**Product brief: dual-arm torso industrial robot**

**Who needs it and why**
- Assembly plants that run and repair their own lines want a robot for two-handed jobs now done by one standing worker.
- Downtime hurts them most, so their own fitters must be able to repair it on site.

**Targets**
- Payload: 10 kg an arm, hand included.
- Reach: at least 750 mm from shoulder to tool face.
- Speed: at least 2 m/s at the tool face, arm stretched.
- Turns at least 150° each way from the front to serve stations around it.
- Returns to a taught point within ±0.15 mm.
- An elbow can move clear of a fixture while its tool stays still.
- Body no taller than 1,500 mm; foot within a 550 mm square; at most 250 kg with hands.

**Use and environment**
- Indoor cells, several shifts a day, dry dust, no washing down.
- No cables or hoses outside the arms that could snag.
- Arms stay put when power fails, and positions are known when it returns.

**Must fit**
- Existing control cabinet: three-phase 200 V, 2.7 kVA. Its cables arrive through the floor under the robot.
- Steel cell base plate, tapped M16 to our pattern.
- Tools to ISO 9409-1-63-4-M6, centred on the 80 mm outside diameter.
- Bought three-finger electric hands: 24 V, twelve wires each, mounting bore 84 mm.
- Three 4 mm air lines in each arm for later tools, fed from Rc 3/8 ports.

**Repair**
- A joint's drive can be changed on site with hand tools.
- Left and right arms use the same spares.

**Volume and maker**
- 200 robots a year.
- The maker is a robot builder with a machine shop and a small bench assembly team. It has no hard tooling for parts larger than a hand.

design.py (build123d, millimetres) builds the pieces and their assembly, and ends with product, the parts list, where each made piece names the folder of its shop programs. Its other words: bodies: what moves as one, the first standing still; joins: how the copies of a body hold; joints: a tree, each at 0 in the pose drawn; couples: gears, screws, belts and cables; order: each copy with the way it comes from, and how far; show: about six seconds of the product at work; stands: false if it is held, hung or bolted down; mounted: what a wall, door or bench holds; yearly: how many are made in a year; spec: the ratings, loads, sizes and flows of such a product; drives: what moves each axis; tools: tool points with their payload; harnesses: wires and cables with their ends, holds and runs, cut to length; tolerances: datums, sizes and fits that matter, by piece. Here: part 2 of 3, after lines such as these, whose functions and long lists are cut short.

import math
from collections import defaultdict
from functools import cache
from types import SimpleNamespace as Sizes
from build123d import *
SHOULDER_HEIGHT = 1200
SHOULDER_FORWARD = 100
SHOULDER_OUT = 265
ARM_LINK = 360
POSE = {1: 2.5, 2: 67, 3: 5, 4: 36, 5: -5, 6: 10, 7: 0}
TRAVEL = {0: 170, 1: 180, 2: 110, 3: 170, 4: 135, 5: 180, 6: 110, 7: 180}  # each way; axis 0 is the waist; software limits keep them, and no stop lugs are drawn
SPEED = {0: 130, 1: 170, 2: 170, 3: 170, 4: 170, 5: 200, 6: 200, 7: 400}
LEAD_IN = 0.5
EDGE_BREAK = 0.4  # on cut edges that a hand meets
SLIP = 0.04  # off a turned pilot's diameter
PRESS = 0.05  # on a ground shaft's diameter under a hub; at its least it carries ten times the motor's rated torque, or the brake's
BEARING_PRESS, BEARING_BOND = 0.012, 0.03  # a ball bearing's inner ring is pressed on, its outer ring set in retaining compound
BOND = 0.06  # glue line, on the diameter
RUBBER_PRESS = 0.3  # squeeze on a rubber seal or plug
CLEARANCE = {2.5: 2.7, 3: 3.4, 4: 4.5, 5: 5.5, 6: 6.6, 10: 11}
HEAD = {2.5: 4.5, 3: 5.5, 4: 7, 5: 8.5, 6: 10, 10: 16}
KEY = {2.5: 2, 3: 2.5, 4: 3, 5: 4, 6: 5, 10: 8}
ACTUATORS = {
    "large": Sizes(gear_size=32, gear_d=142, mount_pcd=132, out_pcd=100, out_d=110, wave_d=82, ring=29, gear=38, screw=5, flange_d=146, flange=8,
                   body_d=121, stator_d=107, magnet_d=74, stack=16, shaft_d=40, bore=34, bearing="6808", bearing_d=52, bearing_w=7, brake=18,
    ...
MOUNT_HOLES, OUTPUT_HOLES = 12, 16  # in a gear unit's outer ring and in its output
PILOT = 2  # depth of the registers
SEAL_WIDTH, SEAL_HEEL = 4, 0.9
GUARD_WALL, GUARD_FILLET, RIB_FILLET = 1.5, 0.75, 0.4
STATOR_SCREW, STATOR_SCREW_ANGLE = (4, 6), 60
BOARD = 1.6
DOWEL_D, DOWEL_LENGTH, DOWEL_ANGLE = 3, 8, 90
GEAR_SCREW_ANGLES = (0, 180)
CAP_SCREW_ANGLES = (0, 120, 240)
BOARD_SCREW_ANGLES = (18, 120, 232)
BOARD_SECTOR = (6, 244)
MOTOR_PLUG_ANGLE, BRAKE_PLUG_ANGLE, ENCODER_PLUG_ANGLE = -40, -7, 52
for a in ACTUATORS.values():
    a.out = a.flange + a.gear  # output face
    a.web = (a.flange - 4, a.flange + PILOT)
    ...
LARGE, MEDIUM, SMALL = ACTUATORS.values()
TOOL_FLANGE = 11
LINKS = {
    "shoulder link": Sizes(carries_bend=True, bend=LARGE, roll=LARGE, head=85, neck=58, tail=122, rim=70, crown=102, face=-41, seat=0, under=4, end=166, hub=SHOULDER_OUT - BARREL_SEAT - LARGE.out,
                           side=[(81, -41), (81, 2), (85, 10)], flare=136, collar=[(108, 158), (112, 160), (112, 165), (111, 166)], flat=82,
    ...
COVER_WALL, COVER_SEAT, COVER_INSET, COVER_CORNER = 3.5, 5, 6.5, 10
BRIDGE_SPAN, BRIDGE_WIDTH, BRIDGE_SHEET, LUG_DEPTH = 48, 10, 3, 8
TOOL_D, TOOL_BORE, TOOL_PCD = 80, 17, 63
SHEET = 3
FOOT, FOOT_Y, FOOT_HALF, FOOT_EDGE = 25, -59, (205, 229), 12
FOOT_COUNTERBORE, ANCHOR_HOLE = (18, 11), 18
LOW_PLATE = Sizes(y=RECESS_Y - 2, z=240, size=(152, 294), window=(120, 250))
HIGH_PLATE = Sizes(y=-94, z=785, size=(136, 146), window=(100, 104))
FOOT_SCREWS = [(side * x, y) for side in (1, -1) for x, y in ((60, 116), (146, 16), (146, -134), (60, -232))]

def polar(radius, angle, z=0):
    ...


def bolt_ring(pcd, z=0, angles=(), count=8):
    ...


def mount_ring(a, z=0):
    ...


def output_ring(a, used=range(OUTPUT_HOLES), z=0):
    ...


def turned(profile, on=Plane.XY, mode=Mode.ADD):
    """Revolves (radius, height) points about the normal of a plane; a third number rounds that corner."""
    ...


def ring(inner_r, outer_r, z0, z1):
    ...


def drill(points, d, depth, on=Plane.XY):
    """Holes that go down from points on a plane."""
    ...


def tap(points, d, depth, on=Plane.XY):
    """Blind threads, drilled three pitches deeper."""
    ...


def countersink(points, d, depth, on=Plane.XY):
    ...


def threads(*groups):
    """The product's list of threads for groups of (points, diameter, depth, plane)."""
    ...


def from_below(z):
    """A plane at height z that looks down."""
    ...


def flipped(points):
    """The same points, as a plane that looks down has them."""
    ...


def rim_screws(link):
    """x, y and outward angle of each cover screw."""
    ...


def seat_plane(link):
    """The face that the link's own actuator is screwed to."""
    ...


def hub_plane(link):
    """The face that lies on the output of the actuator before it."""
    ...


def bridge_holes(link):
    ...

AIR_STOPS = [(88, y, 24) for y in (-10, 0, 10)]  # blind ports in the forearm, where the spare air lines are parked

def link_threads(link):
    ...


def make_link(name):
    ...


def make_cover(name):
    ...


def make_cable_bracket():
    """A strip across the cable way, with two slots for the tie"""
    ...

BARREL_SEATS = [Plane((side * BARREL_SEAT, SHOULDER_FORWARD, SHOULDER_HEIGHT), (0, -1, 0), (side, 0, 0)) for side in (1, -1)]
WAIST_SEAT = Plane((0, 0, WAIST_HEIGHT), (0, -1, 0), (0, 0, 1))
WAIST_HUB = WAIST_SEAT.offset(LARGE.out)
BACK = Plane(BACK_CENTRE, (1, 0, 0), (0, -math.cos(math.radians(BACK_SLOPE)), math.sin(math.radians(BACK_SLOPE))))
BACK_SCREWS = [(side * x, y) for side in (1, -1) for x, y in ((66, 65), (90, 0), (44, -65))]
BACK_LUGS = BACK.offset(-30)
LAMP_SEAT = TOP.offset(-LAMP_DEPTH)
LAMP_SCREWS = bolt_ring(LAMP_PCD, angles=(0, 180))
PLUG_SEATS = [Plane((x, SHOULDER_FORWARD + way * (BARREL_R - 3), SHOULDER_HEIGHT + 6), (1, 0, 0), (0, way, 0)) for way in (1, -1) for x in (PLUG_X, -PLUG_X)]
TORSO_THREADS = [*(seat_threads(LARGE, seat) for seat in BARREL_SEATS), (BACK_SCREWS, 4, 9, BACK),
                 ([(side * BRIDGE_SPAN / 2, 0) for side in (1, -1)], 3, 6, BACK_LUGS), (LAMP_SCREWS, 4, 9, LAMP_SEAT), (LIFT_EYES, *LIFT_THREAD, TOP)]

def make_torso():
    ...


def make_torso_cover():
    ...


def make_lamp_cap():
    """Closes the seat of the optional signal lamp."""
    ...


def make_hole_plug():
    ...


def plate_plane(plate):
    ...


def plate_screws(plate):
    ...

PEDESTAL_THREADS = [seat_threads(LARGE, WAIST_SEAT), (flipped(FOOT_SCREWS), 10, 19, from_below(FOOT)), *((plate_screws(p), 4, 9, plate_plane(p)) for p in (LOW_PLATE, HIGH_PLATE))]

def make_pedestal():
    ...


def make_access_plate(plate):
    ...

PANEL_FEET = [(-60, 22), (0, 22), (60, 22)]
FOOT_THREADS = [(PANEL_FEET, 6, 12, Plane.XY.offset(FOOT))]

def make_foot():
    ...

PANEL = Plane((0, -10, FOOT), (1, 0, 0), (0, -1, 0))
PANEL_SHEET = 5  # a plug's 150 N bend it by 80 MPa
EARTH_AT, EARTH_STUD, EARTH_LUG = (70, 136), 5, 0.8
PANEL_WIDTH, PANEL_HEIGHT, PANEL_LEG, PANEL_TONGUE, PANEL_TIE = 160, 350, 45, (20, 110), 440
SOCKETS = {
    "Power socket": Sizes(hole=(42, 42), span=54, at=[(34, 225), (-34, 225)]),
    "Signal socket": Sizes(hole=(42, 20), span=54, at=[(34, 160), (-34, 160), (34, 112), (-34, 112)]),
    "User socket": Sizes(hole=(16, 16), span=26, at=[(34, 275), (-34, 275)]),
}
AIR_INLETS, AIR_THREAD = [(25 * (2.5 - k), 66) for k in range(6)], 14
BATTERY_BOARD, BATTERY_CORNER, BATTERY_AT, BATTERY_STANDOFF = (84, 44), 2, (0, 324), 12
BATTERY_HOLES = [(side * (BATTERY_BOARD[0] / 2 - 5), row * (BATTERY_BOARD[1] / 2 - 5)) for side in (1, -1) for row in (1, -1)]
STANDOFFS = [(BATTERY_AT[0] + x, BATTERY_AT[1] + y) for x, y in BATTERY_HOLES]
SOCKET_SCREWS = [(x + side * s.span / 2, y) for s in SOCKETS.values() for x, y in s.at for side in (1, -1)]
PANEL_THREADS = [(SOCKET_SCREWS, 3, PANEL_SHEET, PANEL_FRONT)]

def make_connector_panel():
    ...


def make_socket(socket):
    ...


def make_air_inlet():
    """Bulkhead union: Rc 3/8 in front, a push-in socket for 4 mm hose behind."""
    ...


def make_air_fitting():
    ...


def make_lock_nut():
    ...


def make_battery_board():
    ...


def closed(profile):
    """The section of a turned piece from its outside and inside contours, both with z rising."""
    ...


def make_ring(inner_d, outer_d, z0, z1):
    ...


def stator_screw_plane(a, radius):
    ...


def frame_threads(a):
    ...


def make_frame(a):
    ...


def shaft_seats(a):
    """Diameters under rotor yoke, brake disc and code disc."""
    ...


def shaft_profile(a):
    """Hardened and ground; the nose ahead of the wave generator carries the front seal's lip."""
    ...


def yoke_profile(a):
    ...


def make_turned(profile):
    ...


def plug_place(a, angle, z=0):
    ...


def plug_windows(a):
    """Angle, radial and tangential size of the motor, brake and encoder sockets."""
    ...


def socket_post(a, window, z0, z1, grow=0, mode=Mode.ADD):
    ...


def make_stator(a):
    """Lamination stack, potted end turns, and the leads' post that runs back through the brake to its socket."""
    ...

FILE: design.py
def make_oil_seal(a):
    """Its back on z = 0, the lip toward the grease and drawn as it lies on the shaft."""
    lip, outer = a.shaft_d / 2, a.seal_r + RUBBER_PRESS / 2
    with BuildPart() as seal:
        turned([(lip + 0.5, 0), (outer, 0, SEAL_HEEL), (outer, SEAL_WIDTH), (outer - 1, SEAL_WIDTH), (outer - 1, 1), (lip + 1.2, 1), (lip + 0.8, 3.5), (lip, 3.5), (lip, 2.8)])
    return seal.part


def bearing_ring(a, gap, far_r):
    """One ring of a ball bearing, from the raceway to far_r; the balls are drawn as a ridge on the inner ring"""
    r, mid = a.shaft_d / 2 + 0.2 * (a.bearing_d - a.shaft_d) + gap, a.bearing_w / 2
    with BuildPart() as race:
        turned([(r, 0), (r, mid - 1 - gap / 2), (r + 1 + gap / 2, mid), (r, mid + 1 + gap / 2), (r, a.bearing_w), (far_r, a.bearing_w), (far_r, 0)])
    return race.part


def make_inner_ring(a):
    return bearing_ring(a, 0, a.shaft_d / 2)


def make_outer_ring(a):
    return bearing_ring(a, 0.03, a.bearing_d / 2)


def make_shim_ring(a):
    return make_ring(a.shaft_d + 0.1, a.shaft_d + 2.5, a.land[0] - a.bearing_w - 1, a.land[0] - a.bearing_w)


def make_rotor_magnets(a):
    return make_ring(2 * a.yoke_r, a.magnet_d, *a.iron)


def brake_slot(a):
    return a.frame_end - 2.5, a.frame_end - 0.5


def brake_threads(a):
    return [(flipped(bolt_ring(2 * a.post_r, angles=BOARD_SCREW_ANGLES)), 2.5, 6, from_below(a.board_seat))]


def make_brake_body(a):
    """Field core with coil, springs, armature and side plate; it registers in the frame, carries the encoder board and centres the cap."""
    bore, pilot, outer, (z0, z1) = a.shaft_d / 2 + 3, (a.stator_d - SLIP) / 2, a.body_d / 2 - 0.5, brake_slot(a)
    with BuildPart() as brake:
        turned([(bore, a.brake_end), (pilot - 0.3, a.brake_end), (pilot, a.brake_end + 0.3), (pilot, a.brake_end + PILOT), (outer, a.brake_end + PILOT), (outer, a.frame_end),
                (pilot, a.frame_end), (pilot, a.frame_end + PILOT), (bore, a.frame_end + PILOT)])
        turned(ring(0, a.plug_r - 6, z0 - 0.1, z1 + 0.1), mode=Mode.SUBTRACT)
        with Locations(*bolt_ring(2 * a.post_r, a.board_seat, BOARD_SCREW_ANGLES)):
            Cylinder(2.6, a.brake_end - a.board_seat, align=(Align.CENTER, Align.CENTER, Align.MIN))
        motor, own, _ = plug_windows(a)
        socket_post(a, motor, a.brake_end, a.frame_end + PILOT, 0.3, Mode.SUBTRACT)
        socket_post(a, own, a.rear, a.brake_end)
        drill(bolt_ring(a.cap_pcd, a.frame_end, CAP_SCREW_ANGLES), CLEARANCE[3], a.brake)
        drill(*brake_threads(a)[0])
    return brake.part


def make_brake_disc(a):
    with BuildPart() as disc:
        turned(ring(shaft_seats(a)[1] / 2, a.shaft_d / 2 + 2.5, a.frame_end - 8, a.frame_end + 0.5))
        turned(ring(a.shaft_d / 2 + 2, a.plug_r - 6.5, *brake_slot(a)))
    return disc.part


def code_track_r(a):
    return a.shaft_d / 2 + 6


def make_code_disc(a):
    with BuildPart() as disc:
        turned(ring(shaft_seats(a)[2] / 2, a.shaft_d / 2 + 0.7, a.board_seat - 5.5, a.board_seat))
        turned(ring(a.shaft_d / 2, code_track_r(a) + 2, a.board_seat - 5.5, a.board_seat - 4.5))
    return disc.part


def board_radii(a):
    return a.shaft_d / 2 + 1.5, a.stator_d / 2 - 0.5


def make_encoder_board(a):
    """A sector of a ring, its parts toward the cap."""
    with BuildPart() as board:
        with BuildSketch(Plane.XZ.rotated((0, 0, -BOARD_SECTOR[1]))):
            Polygon(*ring(*board_radii(a), 0, BOARD), align=None)
        revolve(axis=Axis.Z, revolution_arc=BOARD_SECTOR[1] - BOARD_SECTOR[0])
        drill(brake_threads(a)[0][0], CLEARANCE[2.5], BOARD, Plane.XY.offset(BOARD))
    return board.part


def cap_profile(a):
    """Its bore guides the guard tube's tip, so that the cables cannot press the tube on the spinning shaft."""
    outer, inner, mouth, guide = a.body_d / 2 - 0.5, a.stator_d / 2, a.brake_end + PILOT, a.guard_r[0] + 0.3
    return Sizes(outside=[(outer - LEAD_IN, a.rear), (outer, a.rear + LEAD_IN), (outer, mouth)],
                 inside=[(guide + LEAD_IN, a.rear), (guide, a.rear + LEAD_IN), (guide, a.rear + 2), (inner, a.rear + 2), (inner, mouth - LEAD_IN), (inner + LEAD_IN, mouth)])


def make_rear_cap(a):
    with BuildPart() as cap:
        turned(closed(cap_profile(a)))
        for window in plug_windows(a):
            socket_post(a, window, a.rear, a.rear + 2, 0.5, Mode.SUBTRACT)
        drill(bolt_ring(a.cap_pcd, a.frame_end, CAP_SCREW_ANGLES), CLEARANCE[3], a.frame_end - a.rear)
    return cap.part


def raceway(a, gap=0):
    """The crossed rollers, drawn as one ring in the outer ring's vee"""
    r, z, half = a.out_d / 2 + gap, a.flange + (a.ring + 5) / 2, a.screw + gap / 2
    return [(r, z - half), (r + half, z), (r, z + half)]


def make_flexspline(a):
    """Hat flexspline with the crossed roller bearing's outer ring; it is drawn round, and without teeth or the bearing's seal"""
    cup, top, floor = a.wave_d / 2, a.flange + a.ring, a.web[1] + 1
    with BuildPart() as fixed:
        turned([(a.gear_d / 2, a.flange), (a.gear_d / 2, top), (a.out_d / 2 + 0.03, top), *raceway(a, 0.03)[::-1], (a.out_d / 2 + 0.03, floor + 1), (cup + 0.8, floor + 1),
                (cup + 0.8, a.wave[1]), (cup, a.wave[1]), (cup, floor), (a.body_d / 2, floor), (a.body_d / 2, a.flange)])
        drill(mount_ring(a, top) + bolt_ring(a.mount_pcd, top, GEAR_SCREW_ANGLES), CLEARANCE[a.screw], a.ring)
    return fixed.part


def output_threads(a):
    return [(output_ring(a), a.screw, a.out_screw - a.plate + 2, Plane.XY.offset(a.out))]


def make_circular_spline(a):
    """The output: circular spline with the crossed roller bearing's inner ring and rollers."""
    teeth, r, recess = a.wave_d / 2 + 0.9, (a.out_d - SLIP) / 2, a.wave_d / 2 + 3
    with BuildPart() as output:
        turned([(teeth, a.web[1] + 3), (r, a.web[1] + 3), *raceway(a, -SLIP / 2), (r, a.out - 0.3), (r - 0.3, a.out), (recess, a.out), (recess, a.guard_seat),
                (teeth + 0.3, a.guard_seat), (teeth, a.guard_seat - 0.3)])
        drill(*output_threads(a)[0])
        drill([polar(a.out_pcd / 2, DOWEL_ANGLE, a.out)], DOWEL_D + 0.2, DOWEL_LENGTH / 2 + 1)
    return output.part


def make_wave_generator(a):
    with BuildPart() as plug:
        turned(ring(a.shaft_d / 2, a.wave_d / 2 - 0.05, *a.wave))
        for z in a.wave:
            turned(ring(0.41 * a.wave_d, 0.47 * a.wave_d, z - 1, z + 1), mode=Mode.SUBTRACT)
    return plug.part


def guard_profile(a):
    """Its flange shuts the gear's grease room: a rib centres it, a collar holds the front seal, and it lies 0.2 under the output face."""
    (tip, root), wall, under, top = a.guard_r, GUARD_WALL, a.guard_seat, a.out - 0.2
    rib, rim, mouth = a.wave_d / 2 + 0.75, a.wave_d / 2 + 2.4, a.guard_seat - SEAL_WIDTH
    return Sizes(outside=[(tip, a.rear - 1), (root, under, GUARD_FILLET), (a.seal_r - 0.02, under, GUARD_FILLET), (a.seal_r + 0.02, mouth), (a.seal_r + 1.3, mouth),
                          (a.seal_r + 1.4, under, GUARD_FILLET), (rib - 1.2, under, GUARD_FILLET), (rib - 1.1, under - 1.5), (rib - 0.1, under - 1.5), (rib, under, RIB_FILLET), (rim, under), (rim, top)],
                 inside=[(tip - wall, a.rear - 1), (root - wall, top, GUARD_FILLET + wall)])


# ---------------------------------------------------------------- standard parts
def make_cap_screw(d, length):
    with BuildPart() as screw:
        turned([(0, -length), (d / 2, -length), (d / 2, 0), (HEAD[d] / 2, 0), (HEAD[d] / 2, d), (0, d)])
        with BuildSketch(Plane.XY.offset(d)):
            RegularPolygon(KEY[d] / 2, 6, major_radius=False)
        extrude(amount=-0.55 * d, mode=Mode.SUBTRACT)
    return screw.part


def make_countersunk_screw(d, length):
    with BuildPart() as screw:
        turned([(0, -length), (d / 2, -length), (d / 2, -0.62 * d), (1.12 * d, 0), (0, 0)])
        with BuildSketch():
            RegularPolygon(0.31 * d, 6, major_radius=False)
        extrude(amount=-0.4 * d, mode=Mode.SUBTRACT)
    return screw.part


def make_set_screw(d, length):
    with BuildPart() as screw:
        turned([(0, -length), (d / 2 - 0.45, -length), (d / 2, 0.48 - length), (d / 2, 0), (0, 0)])
        with BuildSketch():
            RegularPolygon(d / 4, 6, major_radius=False)
        extrude(amount=-0.58 * d, mode=Mode.SUBTRACT)
    return screw.part


def make_earth_stud():
    with BuildPart() as stud:
        turned([(0, 0), (2.5, 0), (2.5, 14.4), (1.9, 15), (0, 15)])
    return stud.part


def make_earth_nut():
    with BuildPart() as nut:
        with BuildSketch():
            RegularPolygon(4, 6, major_radius=False)
        extrude(amount=4.7)
        turned([(0, 4.7), (3.75, 4.7), (3.2, 6.2), (0, 6.2)])
        drill([(0, 0, 6.2)], 5, 6.2)
    return nut.part


def make_dowel(d, length):
    with BuildPart() as dowel:
        Cylinder(d / 2, length, align=(Align.CENTER, Align.CENTER, Align.MIN))
        chamfer(dowel.edges().filter_by(GeomType.CIRCLE), d / 10)
    return dowel.part


# ---------------------------------------------------------------- tool flange and hand; +z runs along the tool, +x away from the thumb
TOOL_SCREWS = bolt_ring(TOOL_PCD, angles=(45, 135, 225, 315))
TOOL_PINS = bolt_ring(TOOL_PCD, angles=(0, 180))
FLANGE_CLOCK = 180 / OUTPUT_HOLES  # the flange takes every second hole of its output, clear of the tool's holes
TOOL_THREADS = [(TOOL_SCREWS, 6, TOOL_FLANGE, Plane.XY.offset(TOOL_FLANGE))]
ADAPTER_D, ADAPTER, HAND_R = 84, 12, 47
HAND_WELL = (25, 60)  # room for the plug and its slack
ADAPTER_SEATS = [Plane(polar(ADAPTER_D / 2, angle, ADAPTER / 2 + 1), (0, 0, 1), polar(1, angle)) for angle in (22.5, 112.5, 202.5, 292.5)]
ADAPTER_THREADS = [([(0, 0)], 4, 8, seat) for seat in ADAPTER_SEATS]
PALM, KNUCKLE_Z, FINGER_LINK, FINGER_TIP, FINGER_WIDTH = 78, 96, 84, 66, 24
SPREAD_AXES, KNUCKLE_OUT, THUMB_X = (33, 27), 8, -29
SPREAD_POSE, FINGER_POSE, THUMB_POSE = 120, (12, 48), (52, 86)  # link opened from the tool axis, tip bent in from the link


def tool_flange_profile():
    r, pilot = TOOL_D / 2, SMALL.out_d / 2
    return Sizes(outside=[(r - LEAD_IN, -PILOT), (r, LEAD_IN - PILOT), (r, TOOL_FLANGE - LEAD_IN), (r - LEAD_IN, TOOL_FLANGE)],
                 inside=[(pilot + LEAD_IN, -PILOT), (pilot, LEAD_IN - PILOT), (pilot, 0), (TOOL_BORE / 2 + LEAD_IN, 0), (TOOL_BORE / 2, LEAD_IN), (TOOL_BORE / 2, TOOL_FLANGE - 1), (TOOL_BORE / 2 + 1, TOOL_FLANGE)])


def make_tool_flange():
    with BuildPart() as flange:
        turned(closed(tool_flange_profile()))
        drill(bolt_ring(SMALL.out_pcd, TOOL_FLANGE), 6.5, TOOL_FLANGE - SMALL.plate)
        drill(bolt_ring(SMALL.out_pcd, TOOL_FLANGE), CLEARANCE[3], TOOL_FLANGE)
        drill([polar(SMALL.out_pcd / 2, DOWEL_ANGLE + FLANGE_CLOCK, TOOL_FLANGE)], DOWEL_D, TOOL_FLANGE)
        drill(TOOL_SCREWS + TOOL_PINS, 6, TOOL_FLANGE, Plane.XY.offset(TOOL_FLANGE))
    return flange.part


def adapter_profile():
    r, pilot = (ADAPTER_D - SLIP) / 2, (TOOL_D + SLIP) / 2
    return Sizes(outside=[(r - EDGE_BREAK, -PILOT), (r, EDGE_BREAK - PILOT), (r, ADAPTER - LEAD_IN), (r - LEAD_IN, ADAPTER)],
                 inside=[(pilot + LEAD_IN, -PILOT), (pilot, LEAD_IN - PILOT), (pilot, 0), (16, 0), (16, ADAPTER - LEAD_IN), (16 + LEAD_IN, ADAPTER)])


def make_hand_adapter():
    with BuildPart() as adapter:
        turned(closed(adapter_profile()))
        top = Plane.XY.offset(ADAPTER)
        drill(TOOL_SCREWS, CLEARANCE[6], ADAPTER, top)
        drill(TOOL_SCREWS, 11, 8, top)
        drill(TOOL_PINS[:1], 6.1, ADAPTER, top)
        for group in ADAPTER_THREADS:
            tap(*group)
    return adapter.part


def palm_outline(z, inset=0):
    """Two lobes under the spreading fingers and a block under the thumb."""
    with BuildSketch(Plane.XY.offset(z)) as outline:
        with Locations((SPREAD_AXES[0] - 3, 0)):
            SlotCenterToCenter(2 * SPREAD_AXES[1], 56 - 2 * inset, rotation=90)
        with Locations((-15, 0)):
            RectangleRounded(82 - 2 * inset, 62 - 2 * inset, 16 - inset)
    return outline.sketch


def knuckle_cheeks(x, z0, z):
    """A clevis with its pin, whose axis lies along y."""
    with BuildSketch(Plane.XZ) as cheek:
        with Locations((x, z)):
            Circle(11)
            Rectangle(22, z - z0, align=(Align.CENTER, Align.MAX))
    for y in (FINGER_WIDTH / 2 + 3.2, -FINGER_WIDTH / 2 - 0.2):
        extrude(cheek.sketch.moved(Pos(0, y, 0)), 3, dir=(0, -1, 0))
    with Locations((x, 0, z)):
        Cylinder(3.97, FINGER_WIDTH + 2, rotation=(90, 0, 0))


def make_hand_body():
    with BuildPart() as hand:
        turned([(0, 0), (HAND_R - 1, 0), (HAND_R, 1), (HAND_R, 16), (42, 24), (0, 24)])
        loft([palm_outline(14, 7), palm_outline(21, 1.5)])
        extrude(palm_outline(21, 1.5), 9)
        extrude(palm_outline(30), PALM - 36)
        extrude(palm_outline(PALM - 6, 1.5), 6)
        turned([(0, 0), (ADAPTER_D / 2 + LEAD_IN, 0), (ADAPTER_D / 2, LEAD_IN), (ADAPTER_D / 2, ADAPTER), (HAND_WELL[0], ADAPTER), HAND_WELL, (0, HAND_WELL[1])], mode=Mode.SUBTRACT)
        for seat in ADAPTER_SEATS:
            countersink([(0, 0)], 4, 6, seat.offset(HAND_R - ADAPTER_D / 2))
        drill([(SPREAD_AXES[0], side * SPREAD_AXES[1], PALM) for side in (1, -1)], 24, 12)
    return hand.part


def make_hand_palm():
    with BuildPart() as palm:
        extrude(palm_outline(PALM, 4), 4)
        with Locations((-4, 0, PALM)):
            Box(18, 44, 20, align=(Align.CENTER, Align.CENTER, Align.MIN))
        chamfer(palm.edges().group_by(Axis.Z)[-1], 4)
        knuckle_cheeks(THUMB_X, PALM + 2, KNUCKLE_Z)
        drill([(SPREAD_AXES[0], side * SPREAD_AXES[1], PALM + 4) for side in (1, -1)], 16, 4)
    return palm.part


def make_finger_knuckle():
    """Turns in the palm to spread its finger; its rim is geared to its neighbour's."""
    with BuildPart() as knuckle:
        turned([(0, PALM - 11.9), (11.97, PALM - 11.9), (11.97, PALM - 0.1), (7.97, PALM - 0.1), (7.97, PALM + 4.1), (SPREAD_AXES[1] - 0.5, PALM + 4.1), (SPREAD_AXES[1] - 0.5, PALM + 6.5), (0, PALM + 6.5)])
        knuckle_cheeks(KNUCKLE_OUT, PALM + 4.1, KNUCKLE_Z)
    return knuckle.part


def make_finger_link():
    """Along +z from its pivot; the pad lies on -x."""
    with BuildPart() as link:
        with BuildSketch(Plane.XZ):
            with Locations((0, 0), (0, FINGER_LINK)):
                Circle(10.5)
            Rectangle(18, FINGER_LINK, align=(Align.CENTER, Align.MIN))
            Circle(4, mode=Mode.SUBTRACT)
        extrude(amount=FINGER_WIDTH / 2, both=True)
        with Locations((0, 0, FINGER_LINK)):
            Box(30, FINGER_WIDTH - 5.6, 27, mode=Mode.SUBTRACT)
            Cylinder(2.97, FINGER_WIDTH - 2, rotation=(90, 0, 0))
        with Locations(*[Pos(9, 0, z) * Rot(35, 0, 0) for z in (24, 35, 46, 57)]):
            Box(3, 21, 3, mode=Mode.SUBTRACT)
    return link.part


def make_finger_tip():
    with BuildPart() as tip:
        with BuildSketch(Plane.XZ):
            Circle(10)
            Polygon((-7, 0), (9, 0), (5, FINGER_TIP - 14), (-1, FINGER_TIP), (-7, FINGER_TIP - 2), align=None)
            Circle(3, mode=Mode.SUBTRACT)
        extrude(amount=FINGER_WIDTH / 2 - 3, both=True)
    return tip.part


def make_finger_pad():
    with BuildPart() as pad:
        with BuildSketch(Plane.XZ):
            with BuildLine():
                Polyline((-1.5, 0), (0, 0), (0, 44), (-1.5, 44))
                ThreePointArc((-1.5, 44), (-4, 22), (-1.5, 0))
            make_face()
        extrude(amount=FINGER_WIDTH / 2 - 3, both=True)
    return pad.part


# ---------------------------------------------------------------- layout: where each copy stands, on which body, and when it goes in
places, bodies = defaultdict(list), defaultdict(list)
joins, joints, couples, drives, tools, order, fitted = [], [], [], [], [], [], {}
bench = {}  # by link: its pins are pressed in before it goes on the robot, so that no press force passes a bearing
GEARS = {  # size, ratio, rated and peak N m at the joint
    "Waist": Sizes(size="large", ratio=160, rated=178, peak=484),
    "Shoulder": Sizes(size="large", ratio=120, rated=178, peak=459),
    "Elbow": Sizes(size="medium", ratio=120, rated=87, peak=217),
    "Wrist": Sizes(size="small", ratio=100, rated=40, peak=107),
    "Flange": Sizes(size="small", ratio=50, rated=22, peak=65),
}
AXIS_GEAR = ["Waist", "Shoulder", "Shoulder", "Elbow", "Elbow", "Wrist", "Wrist", "Flange"]


def put(piece, place, body):
    """Adds a copy and gives its name."""
    places[piece].append(place)
    bodies[body].append(f"{piece}-{len(places[piece])}")
    return bodies[body][-1]


def point(place, *local):
    return [round(v, 3) for v in (place * Pos(*local)).position]


def way(place, *local):
    return [round(v, 7) for v in (place * Pos(*(local or (0, 0, 1)))).position - place.position]


def step(copies, direction, travel):
    return {"put": [copies] if isinstance(copies, str) else copies, "from": direction, "travel": travel}


def screws(d, length, place, points, body):
    """Cap screws at points of a frame, and the step that drives them."""
    return step([put(f"Screw M{d}x{length}, thread lock", place * Pos(p), body) for p in points], way(place), length + 1)


def plate_on(piece, place, points, body):
    """A flat cover with its countersunk screws."""
    return [step(put(piece, place, body), way(place), 160),
            step([put("Plate screw, thread lock", place * Pos(p[0], p[1], SHEET), body) for p in points], way(place), 12)]


def add_dowel(place, link_copy, body, direction):
    dowel = put("Dowel", place * Pos(0, 0, -DOWEL_LENGTH / 2), body)
    joins.append([dowel, link_copy, "press"])
    return step(dowel, direction, DOWEL_LENGTH)


def output_screws(a, hub, used, body, opening):
    """The screws on an output. Inside a housing each is brought in by the points of its opening."""
    straight = screws(a.screw, a.out_screw, hub, output_ring(a, used, a.plate), body)
    steps = []
    for screw, (x, y, z) in zip(straight["put"], output_ring(a, used, a.plate)):
        stations = [point(hub, x, y, z), point(hub, x, y, z + a.out_screw + 0.5), *opening]
        steps.append({"put": [screw], "path": [[round(v - u, 3) for u, v in zip(p, q)] for p, q in zip(stations, stations[1:])]})
    return steps if opening else [straight]


def add_axis(name, number, seat, on, carrier, hub, used, piece, place, moves, angle, sense=1, opening=()):
    """One actuator built up on the bench and screwed into its carrier, then the next link screwed to its output."""
    kind = AXIS_GEAR[number]
    gear = GEARS[kind]
    a, size, rotor = ACTUATORS[gear.size], gear.size.capitalize(), f"{name} rotor"
    front, rear, output = way(seat), way(seat, 0, 0, -1), hub * Pos(0, 0, -a.out)
    part = lambda piece, body=on, z=0: put(f"{size} {piece}", seat * Pos(0, 0, z), body)
    frame, stator, brake, cap = (part(p) for p in ("frame", "stator", "brake body", "rear cap"))
    seal, front_seal = part("oil seal", on, a.land[1] - SEAL_WIDTH - 1), put(f"{size} oil seal", output * from_below(a.guard_seat).location, moves)
    guard = put(f"{size} guard tube", output, moves)
    radial = seat * stator_screw_plane(a, (a.stator_d - BOND) / 2 + STATOR_SCREW[1]).location
    stator_screw = put("Stator screw, thread lock", radial, on)  # bites the stator's iron: it bonds frame and link to the motor's earth wire
    shaft, shim, yoke, magnets, lining, disc = (part(p, rotor) for p in ("hollow shaft", "shim ring", "rotor yoke", "rotor magnets", "brake disc", "encoder disc"))
    bearings = [[part("bearing outer ring", on, z), part("bearing inner ring", rotor, z)] for z in (a.land[0] - a.bearing_w, a.land[1])]
    board_seat = seat * from_below(a.board_seat).location
    board = put(f"{size} encoder board", board_seat, on)
    wave, flexspline, spline = put(f"{kind} wave generator", seat, rotor), put(f"{kind} flexspline", seat, on), put(f"{kind} circular spline", output, moves)
    link = put(piece, place, moves)
    bench.get(carrier, order).append(add_dowel(seat * Pos(polar(a.mount_pcd / 2, DOWEL_ANGLE)), carrier, on, front))
    bench[link] = [{"put": [link]}, add_dowel(hub * Pos(polar(a.out_pcd / 2, DOWEL_ANGLE)), link, moves, rear)]
    order.extend([
        {"group": rotor, "steps": [{"put": [yoke]}, step(magnets, front, 20)]},
        # Front bearing and wave generator are pressed on the bare shaft; what follows from the rear is pressed with the shaft's nose on the anvil.
        {"group": f"{name} shaft", "steps": [{"put": [shaft]}, step(bearings[1], rear, 90), step(wave, front, 25)]},
        {"group": f"{name} actuator", "steps": [
            {"put": [frame]}, step(seal, front, 20), step(f"@{name} shaft", front, 90), step(bearings[0], rear, 60), step(stator, rear, 60), step(stator_screw, way(radial), 8),
            step(shim, rear, 55), step(f"@{rotor}", rear, 60), step([brake, lining], rear, 45), step(board, rear, 20), screws(2.5, 6, board_seat * Pos(0, 0, BOARD), brake_threads(a)[0][0], on),
            step(disc, rear, 15), step(cap, rear, 20), screws(3, a.cap_screw, seat * from_below(a.rear).location, frame_threads(a)[0][0], on),
            step([flexspline, spline], front, 50), screws(a.screw, a.gear_screw, seat, bolt_ring(a.mount_pcd, a.flange + a.ring, GEAR_SCREW_ANGLES), on)]},
        step(f"@{name} actuator", front, 110),
        screws(a.screw, a.mount_screw, seat, mount_ring(a, a.flange + a.ring), on),
        {"group": f"{name} guard", "steps": [{"put": [guard]}, step(front_seal, rear, 110)]},
        step(f"@{name} guard", front, 110),
        {"group": f"{name} link", "steps": bench[link]},
        step(f"@{name} link", front, 70),
        *output_screws(a, hub, used, moves, opening)])
    # The guard tube is bedded in liquid gasket, and so is the gear's flange on the frame, which its screws hold
    joins.extend([[guard, spline, "glue"], [front_seal, guard, "press"], [stator, frame, "glue"], [magnets, yoke, "glue"], [disc, shaft, "glue"], [seal, frame, "press"], *([piece, shaft, "press"] for piece in (yoke, lining, wave)),
                  *([inner, shaft, "press"] for _, inner in bearings), *([outer, frame, "glue"] for outer, _ in bearings)])
    axis = way(seat, 0, 0, sense)
    joints.append({"name": name, "type": "hinge", "on": on, "moves": moves, "at": point(seat, 0, 0, raceway(a)[1][1]), "axis": axis, "range": [-TRAVEL[number] - angle, TRAVEL[number] - angle]})
    joints.append({"name": rotor, "type": "hinge", "on": on, "moves": rotor, "at": point(seat, 0, 0, sum(a.land) / 2), "axis": axis})
    couples.append({"follows": rotor, "drive": name, "ratio": gear.ratio + 1, "between": [wave, spline], "unit": True})
    drives.append({"joint": name, "by": [stator, magnets], "rated": gear.rated, "peak": gear.peak, "speed": SPEED[number], "brake": True})
    fitted[name] = Sizes(a=a, seat=seat, stator=stator, brake=brake, board=board)
    return link


def add_hand(side, face, body, flange):
    """Adapter and bought hand on a tool flange's face."""
    out = way(face)
    pin = put("Tool pin", face * Pos(TOOL_PINS[0]) * Pos(0, 0, -8), body)
    joins.append([pin, flange, "press"])  # m6 in H7 is a transition fit; the pin is shut in between output and hand
    bench[flange].append(step(pin, out, 12))
    order.extend([step(put("Hand adapter", face, body), out, 20), screws(6, 12, face * Pos(0, 0, ADAPTER - 8), TOOL_SCREWS, body)])
    case, palm = put("Hand body", face, body), put("Hand palm", face, body)
    unit, knuckles = [case, palm], []
    for finger, hand in (("thumb", 0), ("index finger", 1), ("second finger", -1)):
        name, on, root, (opened, bent) = f"{side} {finger}", body, palm, FINGER_POSE if hand else THUMB_POSE
        pivot = face * Pos(THUMB_X, 0, KNUCKLE_Z) * Rot(0, 0, 180)
        if hand:
            turret, on = face * Pos(SPREAD_AXES[0], hand * SPREAD_AXES[1]) * Rot(0, 0, hand * SPREAD_POSE), f"{name} spread"
            pivot, root = turret * Pos(KNUCKLE_OUT, 0, KNUCKLE_Z), put("Finger knuckle", turret, on)
            knuckles.append(root)
            joints.append({"name": on, "type": "hinge", "on": body, "moves": on, "at": point(turret, 0, 0, PALM - 6), "axis": way(face, 0, 0, hand), "range": [-SPREAD_POSE, 180 - SPREAD_POSE]})
        first = pivot * Rot(0, opened, 0)
        second = first * Pos(0, 0, FINGER_LINK) * Rot(0, -bent, 0)
        link, tip = put("Finger link", first, name), put("Finger tip", second, f"{name} tip")
        unit += [link, tip, put("Finger pad", first * Pos(-9, 0, 20), name), put("Finger pad", second * Pos(-7, 0, 19), f"{name} tip")]
        joints.append({"name": name, "type": "hinge", "on": on, "moves": name, "at": point(first, 0, 0, 0), "axis": way(first, 0, -1, 0), "range": [opened - 90, opened + 50]})
        joints.append({"name": f"{name} tip", "type": "hinge", "on": name, "moves": f"{name} tip", "at": point(second, 0, 0, 0), "axis": way(first, 0, -1, 0), "range": [(opened - 90) / 4, (opened + 50) / 4]})
        couples.append({"follows": f"{name} tip", "drive": name, "ratio": 0.25, "between": [tip, link], "unit": True})  # geared inside the finger
        drives.append({"joint": name, "by": [root, link], "rated": 3, "peak": 5, "speed": 140, "brake": True})  # it is the worm that holds, not a brake
    couples.append({"follows": f"{side} second finger spread", "drive": f"{side} index finger spread", "ratio": 1, "between": knuckles[::-1], "unit": True})
    drives.append({"joint": f"{side} index finger spread", "by": [case, knuckles[0]], "rated": 1, "peak": 2, "speed": 360})
    order.append(step(unit + knuckles, out, 40))
    for seat in ADAPTER_SEATS:
        head = face * seat.offset(HAND_R - ADAPTER_D / 2).location
        order.append(step(put("Hand screw, thread lock", head, body), way(head), 14))
    tools.append({"on": flange, "at": point(face, 0, 0, 0), "payload_kg": 10})
    fitted[f"{side} hand"] = Sizes(face=face, case=case)


def add_arm(side, hand, torso):
    """Both arms are the same pieces; the left one is turned half round and posed the other way."""
    angle = {number: hand * value for number, value in POSE.items()}
    shoulder = Pos(0, SHOULDER_FORWARD, SHOULDER_HEIGHT) * Rot(0, 0, 90 - 90 * hand) * Rot(angle[1], 0, 0) * Pos(SHOULDER_OUT, 0, 0)
    elbow = shoulder * Rot(0, 0, angle[2]) * Rot(angle[3], 0, 0) * Pos(ARM_LINK, 0, 0)
    wrist = elbow * Rot(0, 0, angle[4]) * Rot(angle[5], 0, 0) * Pos(ARM_LINK, 0, 0)
    frames = [shoulder * Rot(0, 180, 0), shoulder * Rot(0, 0, angle[2]), elbow * Rot(0, 0, 180), elbow * Rot(0, 0, angle[4]) * Rot(180, 0, 0),
              wrist * Rot(0, 0, 180), wrist * Rot(0, 0, angle[6]) * Rot(180, 0, 0)]
    seat, on, carrier = BARREL_SEATS[hand < 0].location, "torso", torso
    for number, ((name, link), place) in enumerate(zip(LINKS.items(), frames), 1):
        body = f"{side} {name}"
        inside = link.hub - link.roll.plate - link.roll.out_screw - 0.5
        opening = [point(place, x, 0, z) for x, z in ((inside, link.under + 18), (inside - 20, link.under + 18), (inside - 20, link.rim + 60))] if link.carries_bend else ()
        carrier = add_axis(f"{side} axis {number}", number, seat, on, carrier, place * hub_plane(link).location, link.hub_screws, name.capitalize(), place, body, angle[number], -1 if number in (4, 6) else 1, opening)
        bracket = put("Cable bracket", place * Pos(link.bridge, 0, link.rim) * Rot(0, 0, 90), body)
        brackets.extend([step(bracket, way(place), 10), screws(3, 8, place * Pos(0, 0, BRIDGE_SHEET), bridge_holes(link), body)])
        covers.extend([step(put(f"{name.capitalize()} cover", place * Pos(0, 0, link.rim), body), way(place), 40),
                       screws(link.screw, 12, place, [(x, y, link.rim + COVER_SEAT) for x, y, _ in rim_screws(link)], body)])
        if name == "forearm":
            brackets.append(step([put("Air fitting", place * Pos(p), body) for p in AIR_STOPS], way(place), 40))
        fitted[body] = Sizes(place=place, bracket=bracket)
        seat, on = place * seat_plane(link).location, body
    body = f"{side} flange"
    place = seat * Pos(0, 0, SMALL.out) * Rot(0, 0, 180 + angle[7])
    flange = add_axis(f"{side} axis 7", 7, seat, on, carrier, place * Rot(0, 0, FLANGE_CLOCK), range(0, OUTPUT_HOLES, 2), "Tool flange", place, body, angle[7])
    return place * Pos(0, 0, TOOL_FLANGE), body, flange


def add_base():
    up, panel_place, front = [0, 0, 1], PANEL.location, way(PANEL.location)
    foot, panel = put("Foot", Location(), "base"), put("Connector panel", panel_place, "base")
    standoffs = [put("Standoff", panel_place * Pos(p), "base") for p in STANDOFFS]
    stud = put("Earth stud", panel_place * Pos(EARTH_AT) * from_below(PANEL_SHEET).location, "base")
    joins.extend([clinched, panel, "press"] for clinched in (*standoffs, stud))
    board = panel_place * Pos(*BATTERY_AT, BATTERY_STANDOFF)
    pedestal = put("Pedestal", Location(), "base")
    order.extend([
        {"put": [foot]},
        {"group": "panel", "steps": [
            {"put": [panel]}, step(standoffs, way(panel_place, 0, 0, -1), 14), step(stud, front, 18),
            step([put(name, panel_place * Pos(x, y, PANEL_SHEET), "base") for name, socket in SOCKETS.items() for x, y in socket.at], front, 20),
            screws(3, 6, panel_place * Pos(0, 0, PANEL_SHEET + 2), SOCKET_SCREWS, "base"),
            step([put("Air inlet", panel_place * Pos(x, y, PANEL_SHEET), "base") for x, y in AIR_INLETS], front, 25),
            step([put("Lock nut", panel_place * Pos(x, y, -4), "base") for x, y in AIR_INLETS], way(panel_place, 0, 0, -1), 50),
            step(put("Battery board", board, "base"), front, 20), screws(3, 6, board * Pos(0, 0, BOARD), BATTERY_HOLES, "base")]},
        step("@panel", up, 20), screws(6, 12, Pos(0, 0, FOOT + PANEL_SHEET), PANEL_FEET, "base"),
        step(pedestal, up, 500), screws(10, 30, from_below(FOOT_COUNTERBORE[1]).location, flipped(FOOT_SCREWS), "base")])  # on trestles, before the foot is anchored
    return add_axis("waist", 0, WAIST_SEAT.location, "base", pedestal, WAIST_HUB.location, range(OUTPUT_HOLES), "Torso", Location(), "torso", 0,
                    opening=[point(WAIST_HUB.location, 0, 0, 60), point(BACK.location, 0, 0, -75), point(BACK.location, 0, 0, 120)])


brackets, covers = [], []
torso_copy = add_base()
flanges = {side: add_arm(side, hand, torso_copy) for side, hand in (("right", 1), ("left", -1))}
torso_bracket = put("Cable bracket", BACK_LUGS.location, "torso")
order += [*brackets, step(torso_bracket, way(BACK.location), 40), screws(3, 8, BACK_LUGS.offset(BRIDGE_SHEET).location, bolt_ring(BRIDGE_SPAN, angles=(0, 180)), "torso")]
wired_after = order[-1]["put"][0]
order.append({"put": [put("Earth nut", PANEL.location * Pos(EARTH_AT) * from_below(-EARTH_LUG).location, "base")],
              "path": [[0, 12, 0], [30, 0, 0], [0, -80, 0], [-EARTH_AT[0] - 30, 0, 0], [0, -250, 0]]})  # by the low window and round the panel's edge
for side, flange in flanges.items():
    add_hand(side, *flange)
order += [*covers, *plate_on("Torso cover", BACK.location, BACK_SCREWS, "torso"), *plate_on("Lamp cap", LAMP_SEAT.location, LAMP_SCREWS, "torso"),
          *plate_on("Upper access plate", plate_plane(HIGH_PLATE).location, plate_screws(HIGH_PLATE), "base"),
          *plate_on("Lower access plate", plate_plane(LOW_PLATE).location, plate_screws(LOW_PLATE), "base")]
for plug_seat in PLUG_SEATS:
    order.append(step(put("Hole plug", plug_seat.location, "torso"), way(plug_seat.location), 12))
    joins.append([order[-1]["put"][0], torso_copy, "press"])


# ---------------------------------------------------------------- wiring
# The cabinet (3 x 200 V, 2.7 kVA) is left out; its cables come up through the foot to the connector panel.
# Motors: one servo amplifier each, 200 V, 4.4 / 2.6 / 1.6 A by size and three times that for seconds; U, V, W and earth from a power socket,
# and for the waist from a socket of the signal kind.
# Brakes: one switched output each, 24 V 0.5 A, 7.5 A in all, from the same socket; they hold when it is off.
# Encoders: 5 V 0.15 A and an RS-485 pair each from a signal socket; 3.6 V from the battery board keeps the turn count.
# Hands: 24 V 4 A, CAN and RS-232 on the twelve user wires; their drivers are inside them.
# Earth: each motor's earth wire reaches its link by the stator screw; the panel has a stud of its own, and its screws bond the foot.
# Air: the six user lines are led on to a tool or the torso cover when these need air; with electric hands they end plugged in the forearms
# Stop: the two-channel buttons and the enabling switch drop the cabinet's contactors, which cuts amplifiers and brake outputs.
ends, holds, runs, cables = {}, {}, [], []
BUNDLE = {"panel": 23.7, "torso": 23.1, "shoulder link": 15.4, "upper arm": 14.4, "elbow link": 13.5, "forearm": 12.5, "wrist link": 8.1, "wrist end": 6.6}
LEFT_SHOULDER = dict(motor=145, brake=145, encoder=200)
FREE = {  # free lengths by axis: to its three plugs, and through its bore to the next tie
    0: dict(motor=95, brake=105, encoder=105, bore=700), 1: dict(motor=185, brake=160, encoder=150, bore=410),
    2: dict(motor=70, brake=60, encoder=85, bore=285), 3: dict(motor=95, brake=85, encoder=100, bore=342),
    4: dict(motor=65, brake=50, encoder=70, bore=270), 5: dict(motor=110, brake=125, encoder=140, bore=284),
    6: dict(motor=55, brake=45, encoder=65, bore=200), 7: dict(motor=55, brake=45, encoder=60, bore=216),
}
USER_CABLES = [  # kind, diameter, amps and nets
    ("4x0.2 twisted quad", 2.4, 2, ("24V_1", "24V_2", "0V_1", "0V_2")),
    ("4x0.13 twisted pair", 2.1, 0.5, ("LOGIC", "LOGIC_0V", "CAN_H", "CAN_L")),
    ("4x0.13 twisted pair", 2.1, 0.01, ("TXD", "SIGNAL_0V", "RXD", "FRAME")),
]


def panel_run(end, x, y, cover=None):
    """Up the back of the panel to its tie; the lower ones bow out further."""
    bow = -30 - (PANEL_HEIGHT - y) / 8
    via = [end, 5 * round((16 + 1.105 * (PANEL_TIE - y)) / 5), point(PANEL.location, x, y + 25, bow), point(PANEL.location, x / 2, PANEL_HEIGHT - 20, bow + 12), "panel"]
    runs.append({"via": via, "cover": cover} if cover else via)


def air_lines(side, first):
    forearm = fitted[f"{side} forearm"].place
    for number, (x, y, z) in enumerate(AIR_STOPS, first):
        inlet, stop = f"air inlet {number}", f"air stop {number}"
        ends[inlet] = {"on": f"Air inlet-{number}", "by": "fitting", "at": point(PANEL.location, *AIR_INLETS[number - 1], PANEL_SHEET - 19), "out": way(PANEL.location, 0, 0, -1)}
        ends[stop] = {"on": f"Air fitting-{number}", "by": "fitting", "at": point(forearm, x, y, z + 14), "out": way(forearm)}
        panel_run(inlet, *AIR_INLETS[number - 1])
        runs.append([f"{side} forearm", 44 if y else 42, stop])
        cables.append({"kind": "PU hose 4x2.5", "d": 4, "from": inlet, "to": stop})


def panel_end(name, piece, number, contacts):
    x, y = SOCKETS[piece].at[number - 1]
    ends[name] = {"on": "Connector panel-1", "drawn": f"{piece}-{number}", "by": contacts, "at": point(PANEL.location, x, y, PANEL_SHEET - 16), "out": way(PANEL.location, 0, 0, -1), "keyed": "coding pins"}
    panel_run(name, x, y, "braid")
    return name


def cable(kind, d, amps, start, start_pins, end, end_pins, nets):
    colours = ("red", "white", "blue", "black", "orange", "brown", "yellow", "violet")
    cables.append({"kind": f"{kind} PTFE robot cable", "d": d, "from": start, "to": end,
                   "cores": [[net, str(first), str(second), *(("green-yellow", 0) if net == "PE" else (colour, amps))] for net, first, second, colour in zip(nets, start_pins, end_pins, colours)]})


def wire_axis(name, number, hold, power, signal, battery):
    """Motor, brake and encoder of one axis, from its places in the panel's sockets to its plugs."""
    unit, tag = fitted[name], name.upper().replace(" AXIS ", "_")
    a, seat, (slot, slots) = unit.a, unit.seat, (number - 1, len(POSE)) if number else (0, 1)
    for plug, on, housing, angle in (("motor", unit.stator, "JST VH 4" if a is LARGE else "JST XH 4", MOTOR_PLUG_ANGLE), ("brake", unit.brake, "JST PH 2", BRAKE_PLUG_ANGLE),
                                     ("encoder", unit.board, None, ENCODER_PLUG_ANGLE)):
        mouth = seat * plug_place(a, angle, a.rear)
        ends[f"{name} {plug}"] = {"on": on, "by": housing, "at": point(mouth, 0, 0, 0), "out": way(mouth, 0, 0, -1), "row": way(mouth, 0, 1, 0)} if housing else {"board": on, "ref": "J1"}
        ends[f"{name} {plug}"]["keyed"] = "axis label and length"
        runs.append([hold, (LEFT_SHOULDER if name == "left axis 1" else FREE[number])[plug], f"{name} {plug}"])
    power_pins, signal_pins = range(6 * slot + 1, 6 * slot + 7), range(4 * slot + 1, 4 * slot + 5)
    cable(f"4x{a.mm2} twisted quad", a.quad_d, a.amps, power, power_pins[:4], f"{name} motor", (1, 2, 3, 4), (f"{tag}_U", f"{tag}_V", f"{tag}_W", "PE"))
    cable("2x0.13 twisted pair", 1.7, 0.5, power, power_pins[4:], f"{name} brake", (1, 2), (f"{tag}_BRAKE", f"{tag}_BRAKE_RETURN"))
    cable("4x0.13 twisted pair", 2.1, 0.15, signal, signal_pins, f"{name} encoder", (1, 2, 5, 6), ("+5V", "GND", f"{tag}_A>DATA_A", f"{tag}_B>DATA_B"))
    cable("2x0.08 twisted pair", 1.5, 0.001, battery, (slot + 1, slots + slot + 1), f"{name} encoder", (3, 4), ("BAT", "GND"))


def battery_end(ref, x):
    ends[f"battery {ref}"] = {"board": "Battery board-1", "ref": ref, "keyed": "alike, either fits"}
    runs.append([f"battery {ref}", 140, point(PANEL.location, x, PANEL_HEIGHT + 10, 30), point(PANEL.location, x, PANEL_HEIGHT + 50, -6), "panel"])
    return f"battery {ref}"


def through_bore(name):
    unit = fitted[name]
    return [point(unit.seat, 0, 0, z) for z in (unit.a.rear - 4, unit.a.out + 4)]


def wire_arm(side, number):
    power, signal = panel_end(f"{side} power", "Power socket", number, "heavy-duty 42"), panel_end(f"{side} signals", "Signal socket", number, "heavy-duty 32")
    user, battery = panel_end(f"{side} user", "User socket", number, "push-pull 12"), battery_end(f"J{number}", 19 if side == "right" else -19)
    hold = "torso"
    for k, (name, link) in enumerate(LINKS.items(), 1):
        axis, body = f"{side} axis {k}", f"{side} {name}"
        wire_axis(axis, k, hold, power, signal, battery)
        place = fitted[body].place
        holds[body] = {"tie": fitted[body].bracket, "at": point(place, link.bridge, 0, link.rim + BRIDGE_SHEET + BUNDLE[name] / 2), "along": way(place, 1, 0, 0)}
        runs.append([hold, FREE[k]["bore"], *through_bore(axis), body])
        hold = body
    wire_axis(f"{side} axis 7", 7, hold, power, signal, battery)
    hand, face = f"{side} hand", fitted[f"{side} hand"].face
    ends[hand] = {"on": fitted[hand].case, "by": "DF11 2x6", "at": point(face, 0, 0, HAND_WELL[1]), "out": way(face, 0, 0, -1), "row": way(face, 0, 1, 0)}
    runs.append([hold, FREE[7]["bore"], *through_bore(f"{side} axis 7"), point(face, 14, 0, 30), hand])
    for (kind, d, amps, nets), pins in zip(USER_CABLES, (range(1, 5), range(5, 9), range(9, 13))):
        cable(kind, d, amps, user, pins, hand, pins, [f"{side.upper()}_HAND_{net}" for net in nets])
    air_lines(side, 3 * number - 2)


holds["panel"] = {"tie": "Connector panel-1", "at": point(PANEL.location, 0, PANEL_TIE, -BUNDLE["panel"] / 2), "along": [0, 0, 1]}
holds["torso"] = {"tie": torso_bracket, "at": point(BACK_LUGS.location, 0, 0, -BUNDLE["torso"] / 2), "along": way(BACK.location, 0, 1, 0)}
holds["waist branch"] = {"at": point(WAIST_SEAT.location, 40, 0, -140), "along": [0, 0, 1]}
runs += [["panel", FREE[0]["bore"], point(PANEL.location, 0, PANEL_TIE + 170, -55), *through_bore("waist"), "torso"], {"via": ["panel", 310, "waist branch"], "cover": "braid"}]
wire_axis("waist", 0, "waist branch", panel_end("waist power", "Signal socket", 3, "heavy-duty 32"), panel_end("waist signals", "Signal socket", 4, "heavy-duty 32"), battery_end("J3", 14))
ends["earth"] = {"on": "Earth stud-1", "by": "ring M5", "at": point(PANEL.location, *EARTH_AT, 0), "out": [0, 0, 1], "row": way(PANEL.location, 0, 0, -1)}
runs.append(["waist power", 85, "earth"])
wire_arm("right", 1)
wire_arm("left", 2)
harnesses = [{"name": "Internal harness", "after": wired_after, "ends": ends, "holds": holds, "runs": runs, "cables": cables,
              "wires": [["PE", "waist power.32", "earth.1", "1.5 mm2 green-yellow"]]}]


def copies(name, piece):
    return [place * piece for place in places[name]]

if __name__ == "__main__":
    assembly = Compound(children=[
        *copies("Foot", make_foot()),  # Foot
        *copies("Pedestal", make_pedestal()),  # Pedestal
        *copies("Torso", make_torso()),  # Torso
        *copies("Torso cover", make_torso_cover()),  # Torso cover
        *copies("Lamp cap", make_lamp_cap()),  # Lamp cap
        *copies("Hole plug", make_hole_plug()),  # Hole plug
        *copies("Upper access plate", make_access_plate(HIGH_PLATE)),  # Upper access plate
        *copies("Lower access plate", make_access_plate(LOW_PLATE)),  # Lower access plate
        *copies("Connector panel", make_connector_panel()),  # Connector panel
        *copies("Battery board", make_battery_board()),  # Battery board
        *copies("Power socket", make_socket(SOCKETS["Power socket"])),  # Power socket
        *copies("Signal socket", make_socket(SOCKETS["Signal socket"])),  # Signal socket
        *copies("User socket", make_socket(SOCKETS["User socket"])),  # User socket
        *copies("Shoulder link", make_link("shoulder link")),  # Shoulder link
        *copies("Shoulder link cover", make_cover("shoulder link")),  # Shoulder link cover
        *copies("Upper arm", make_link("upper arm")),  # Upper arm
        *copies("Upper arm cover", make_cover("upper arm")),  # Upper arm cover
        *copies("Elbow link", make_link("elbow link")),  # Elbow link
        *copies("Elbow link cover", make_cover("elbow link")),  # Elbow link cover
        *copies("Forearm", make_link("forearm")),  # Forearm
        *copies("Forearm cover", make_cover("forearm")),  # Forearm cover
        *copies("Wrist link", make_link("wrist link")),  # Wrist link
        *copies("Wrist link cover", make_cover("wrist link")),  # Wrist link cover
        *copies("Wrist end", make_link("wrist end")),  # Wrist end
        *copies("Wrist end cover", make_cover("wrist end")),  # Wrist end cover
        *copies("Large frame", make_frame(LARGE)),  # Large frame
        *copies("Large oil seal", make_oil_seal(LARGE)),  # Large oil seal
        *copies("Large bearing outer ring", make_outer_ring(LARGE)),  # Large bearing outer ring
        *copies("Large bearing inner ring", make_inner_ring(LARGE)),  # Large bearing inner ring
        *copies("Large hollow shaft", make_turned(shaft_profile(LARGE))),  # Large hollow shaft
        *copies("Large shim ring", make_shim_ring(LARGE)),  # Large shim ring
        *copies("Large rotor yoke", make_turned(yoke_profile(LARGE))),  # Large rotor yoke
        *copies("Large rotor magnets", make_rotor_magnets(LARGE)),  # Large rotor magnets
        *copies("Large stator", make_stator(LARGE)),  # Large stator
        *copies("Large brake body", make_brake_body(LARGE)),  # Large brake body
        *copies("Large brake disc", make_brake_disc(LARGE)),  # Large brake disc
        *copies("Large encoder board", make_encoder_board(LARGE)),  # Large encoder board
        *copies("Large encoder disc", make_code_disc(LARGE)),  # Large encoder disc
        *copies("Large rear cap", make_rear_cap(LARGE)),  # Large rear cap
        *copies("Large guard tube", make_turned(guard_profile(LARGE))),  # Large guard tube
        *copies("Medium frame", make_frame(MEDIUM)),  # Medium frame
        *copies("Medium oil seal", make_oil_seal(MEDIUM)),  # Medium oil seal
        *copies("Medium bearing outer ring", make_outer_ring(MEDIUM)),  # Medium bearing outer ring
        *copies("Medium bearing inner ring", make_inner_ring(MEDIUM)),  # Medium bearing inner ring
        *copies("Medium hollow shaft", make_turned(shaft_profile(MEDIUM))),  # Medium hollow shaft
        *copies("Medium shim ring", make_shim_ring(MEDIUM)),  # Medium shim ring
        *copies("Medium rotor yoke", make_turned(yoke_profile(MEDIUM))),  # Medium rotor yoke
        *copies("Medium rotor magnets", make_rotor_magnets(MEDIUM)),  # Medium rotor magnets
        *copies("Medium stator", make_stator(MEDIUM)),  # Medium stator
        *copies("Medium brake body", make_brake_body(MEDIUM)),  # Medium brake body
        *copies("Medium brake disc", make_brake_disc(MEDIUM)),  # Medium brake disc
        *copies("Medium encoder board", make_encoder_board(MEDIUM)),  # Medium encoder board
        *copies("Medium encoder disc", make_code_disc(MEDIUM)),  # Medium encoder disc
        *copies("Medium rear cap", make_rear_cap(MEDIUM)),  # Medium rear cap
        *copies("Medium guard tube", make_turned(guard_profile(MEDIUM))),  # Medium guard tube
        *copies("Small frame", make_frame(SMALL)),  # Small frame
        *copies("Small oil seal", make_oil_seal(SMALL)),  # Small oil seal
        *copies("Small bearing outer ring", make_outer_ring(SMALL)),  # Small bearing outer ring
        *copies("Small bearing inner ring", make_inner_ring(SMALL)),  # Small bearing inner ring
        *copies("Small hollow shaft", make_turned(shaft_profile(SMALL))),  # Small hollow shaft
        *copies("Small shim ring", make_shim_ring(SMALL)),  # Small shim ring
        *copies("Small rotor yoke", make_turned(yoke_profile(SMALL))),  # Small rotor yoke
        *copies("Small rotor magnets", make_rotor_magnets(SMALL)),  # Small rotor magnets
        *copies("Small stator", make_stator(SMALL)),  # Small stator
        *copies("Small brake body", make_brake_body(SMALL)),  # Small brake body
        *copies("Small brake disc", make_brake_disc(SMALL)),  # Small brake disc
        *copies("Small encoder board", make_encoder_board(SMALL)),  # Small encoder board
        *copies("Small encoder disc", make_code_disc(SMALL)),  # Small encoder disc
        *copies("Small rear cap", make_rear_cap(SMALL)),  # Small rear cap
        *copies("Small guard tube", make_turned(guard_profile(SMALL))),  # Small guard tube
        *copies("Waist wave generator", make_wave_generator(LARGE)),  # Waist wave generator
        *copies("Waist flexspline", make_flexspline(LARGE)),  # Waist flexspline
        *copies("Waist circular spline", make_circular_spline(LARGE)),  # Waist circular spline
        *copies("Shoulder wave generator", make_wave_generator(LARGE)),  # Shoulder wave generator
        *copies("Shoulder flexspline", make_flexspline(LARGE)),  # Shoulder flexspline
        *copies("Shoulder circular spline", make_circular_spline(LARGE)),  # Shoulder circular spline
        *copies("Elbow wave generator", make_wave_generator(MEDIUM)),  # Elbow wave generator
        *copies("Elbow flexspline", make_flexspline(MEDIUM)),  # Elbow flexspline
        *copies("Elbow circular spline", make_circular_spline(MEDIUM)),  # Elbow circular spline
        *copies("Wrist wave generator", make_wave_generator(SMALL)),  # Wrist wave generator
        *copies("Wrist flexspline", make_flexspline(SMALL)),  # Wrist flexspline
        *copies("Wrist circular spline", make_circular_spline(SMALL)),  # Wrist circular spline
        *copies("Flange wave generator", make_wave_generator(SMALL)),  # Flange wave generator
        *copies("Flange flexspline", make_flexspline(SMALL)),  # Flange flexspline
        *copies("Flange circular spline", make_circular_spline(SMALL)),  # Flange circular spline
        *copies("Air inlet", make_air_inlet()),  # Air inlet
        *copies("Lock nut", make_lock_nut()),  # Lock nut
        *copies("Cable bracket", make_cable_bracket()),  # Cable bracket
        *copies("Air fitting", make_air_fitting()),  # Air fitting
        *copies("Tool flange", make_tool_flange()),  # Tool flange
        *copies("Hand adapter", make_hand_adapter()),  # Hand adapter
        *copies("Hand body", make_hand_body()),  # Hand body
        *copies("Hand palm", make_hand_palm()),  # Hand palm
        *copies("Finger link", make_finger_link()),  # Finger link
        *copies("Finger tip", make_finger_tip()),  # Finger tip
        *copies("Finger pad", make_finger_pad()),  # Finger pad
        *copies("Finger knuckle", make_finger_knuckle()),  # Finger knuckle
        *copies("Screw M10x30, thread lock", make_cap_screw(10, 30)),  # Screw M10x30, thread lock
        *copies("Screw M2.5x6, thread lock", make_cap_screw(2.5, 6)),  # Screw M2.5x6, thread lock
        *copies("Screw M3x10, thread lock", make_cap_screw(3, 10)),  # Screw M3x10, thread lock
        *copies("Screw M3x12, thread lock", make_cap_screw(3, 12)),  # Screw M3x12, thread lock
        *copies("Screw M3x20, thread lock", make_cap_screw(3, 20)),  # Screw M3x20, thread lock
        *copies("Screw M3x30, thread lock", make_cap_screw(3, 30)),  # Screw M3x30, thread lock
        *copies("Screw M3x35, thread lock", make_cap_screw(3, 35)),  # Screw M3x35, thread lock
        *copies("Screw M3x6, thread lock", make_cap_screw(3, 6)),  # Screw M3x6, thread lock
        *copies("Screw M3x8, thread lock", make_cap_screw(3, 8)),  # Screw M3x8, thread lock
        *copies("Screw M4x12, thread lock", make_cap_screw(4, 12)),  # Screw M4x12, thread lock
        *copies("Screw M4x25, thread lock", make_cap_screw(4, 25)),  # Screw M4x25, thread lock
        *copies("Screw M4x35, thread lock", make_cap_screw(4, 35)),  # Screw M4x35, thread lock
        *copies("Screw M5x16, thread lock", make_cap_screw(5, 16)),  # Screw M5x16, thread lock
        *copies("Screw M5x35, thread lock", make_cap_screw(5, 35)),  # Screw M5x35, thread lock
        *copies("Screw M5x45, thread lock", make_cap_screw(5, 45)),  # Screw M5x45, thread lock
        *copies("Screw M6x12, thread lock", make_cap_screw(6, 12)),  # Screw M6x12, thread lock
        *copies("Stator screw, thread lock", make_set_screw(*STATOR_SCREW)),  # Stator screw, thread lock
        *copies("Earth stud", make_earth_stud()),  # Earth stud
        *copies("Earth nut", make_earth_nut()),  # Earth nut
        *copies("Plate screw, thread lock", make_countersunk_screw(4, 10)),  # Plate screw, thread lock
        *copies("Hand screw, thread lock", make_countersunk_screw(4, 10)),  # Hand screw, thread lock
        *copies("Dowel", make_dowel(DOWEL_D + PRESS, DOWEL_LENGTH)),  # Dowel
        *copies("Tool pin", make_dowel(6, 16)),  # Tool pin
        *copies("Standoff", make_ring(3, 4.2, 0, BATTERY_STANDOFF)),  # Standoff
    ])

GREY, BLUE, DARK = "#6e6e6e paint", "#0a6cb0 paint", "#303030 paint"
HAND = "three-finger servo hand 24 V, four motors, each with encoder and worm gearbox"
CAP_SCREWS = sorted(name for name in places if name.startswith("Screw M"))


def made(name, material, finish, tapped=()):
    return {name: {"folder": name.lower().replace(" ", "_"), "material": material, "finish": finish, **({"threads": threads(*tapped)} if tapped else {})}}


def bought(name, sold_as, material, finish, grams, tapped=()):
    return {name: {"bought": sold_as, "material": material, "finish": finish, "grams": grams, **({"threads": threads(*tapped)} if tapped else {})}}


def actuator_pieces(size, grams):
    a, size = ACTUATORS[size], size.capitalize()
    motor = f"frameless servo motor 200 V {a.watts} W, {a.stator_d} x {a.stack}"
    brake = f"spring-applied hollow brake 24 V {a.brake_nm} N m"
    bearing = f"ball bearing {a.bearing}-2Z, {a.shaft_d} x {a.bearing_d} x {a.bearing_w}"
    return (made(f"{size} frame", "aluminium 6061-T6", "black anodised aluminium", frame_threads(a))
            | made(f"{size} hollow shaft", "alloy steel 42CrMo4", "steel") | made(f"{size} rotor yoke", "steel C45", "steel")
            | made(f"{size} rear cap", "aluminium 6061-T6", "aluminium") | made(f"{size} guard tube", "PBT-GF30", "white plastic")
            | made(f"{size} encoder board", "FR4", "green plastic")
            | bought(f"{size} stator", motor, "electrical steel M270-35A", "copper", grams["stator"])
            | bought(f"{size} rotor magnets", motor, "steel", "nickel", grams["magnets"])
            | bought(f"{size} brake body", brake, "steel", "zinc steel", grams["brake"], brake_threads(a))
            | bought(f"{size} brake disc", brake, "steel", "#8a6a40 plastic", grams["lining"])
            | bought(f"{size} encoder disc", f"absolute encoder code disc {2 * code_track_r(a) + 4:g} on hub", "aluminium 6061-T6", "chrome", grams["disc"])
            | bought(f"{size} bearing outer ring", bearing, "bearing steel 100Cr6", "steel", grams["outer"])
            | bought(f"{size} bearing inner ring", bearing, "bearing steel 100Cr6", "steel", grams["inner"])
            | bought(f"{size} oil seal", f"radial shaft seal {a.shaft_d} x {2 * a.seal_r:g} x {SEAL_WIDTH}", "rubber NBR", "black rubber", 2)
            | bought(f"{size} shim ring", f"shim ring {a.shaft_d} x {a.shaft_d + 2.5} x 1", "steel", "steel", 1))


def gear_pieces(kind):
    a = ACTUATORS[GEARS[kind].size]
    unit = f"strain wave reducer size {a.gear_size}, ratio {GEARS[kind].ratio}, high-torque hat unit with sealed crossed roller bearing"
    wave, fixed, output = {32: (350, 1400, 1150), 25: (160, 620, 520), 20: (70, 300, 250)}[a.gear_size]
    return (bought(f"{kind} wave generator", unit, "steel", "steel", wave) | bought(f"{kind} flexspline", unit, "steel", "blackened steel", fixed)
            | bought(f"{kind} circular spline", unit, "steel", "blackened steel", output, output_threads(a)))


def close_sizes(size):
    """The bores that are held closer than turning usually is."""
    a, size = ACTUATORS[size], size.capitalize()
    return {f"{size} frame": [{"at": [0, 0, z], "d": a.bearing_d + BEARING_BOND, "size": "JS7"} for z in (a.land[0] - 2, a.land[1] + 2)],
            f"{size} rotor yoke": [{"at": [0, 0, a.iron[0]], "d": shaft_seats(a)[0], "size": "JS7"}]}


def both_arms(*angles, grip=0):
    return {**{f"{side} axis {number}": hand * angle for side, hand in (("right", 1), ("left", -1)) for number, angle in enumerate(angles, 1)},
            **{f"{side} {finger}": grip * closing for side in ("right", "left") for finger, closing in (("thumb", 22), ("index finger", -4), ("second finger", -4), ("index finger spread", -10))}}


piece_lists = [
    made("Foot", "mild steel S235", BLUE, FOOT_THREADS), made("Pedestal", "cast iron", GREY, PEDESTAL_THREADS), made("Torso", "aluminium A356", GREY, TORSO_THREADS),
    *(made(name, "steel DC01", GREY) for name in ("Upper access plate", "Lower access plate")),
    *(made(name, "aluminium 5052-H32", GREY) for name in ("Torso cover", "Lamp cap")),
    made("Connector panel", "mild steel S235", "zinc steel", PANEL_THREADS), made("Cable bracket", "steel DC01", "zinc steel"), made("Battery board", "FR4", "green plastic"),
    *(made(name.capitalize(), "aluminium A356", GREY, link_threads(link)) | made(f"{name.capitalize()} cover", "aluminium A356", BLUE) for name, link in LINKS.items()),
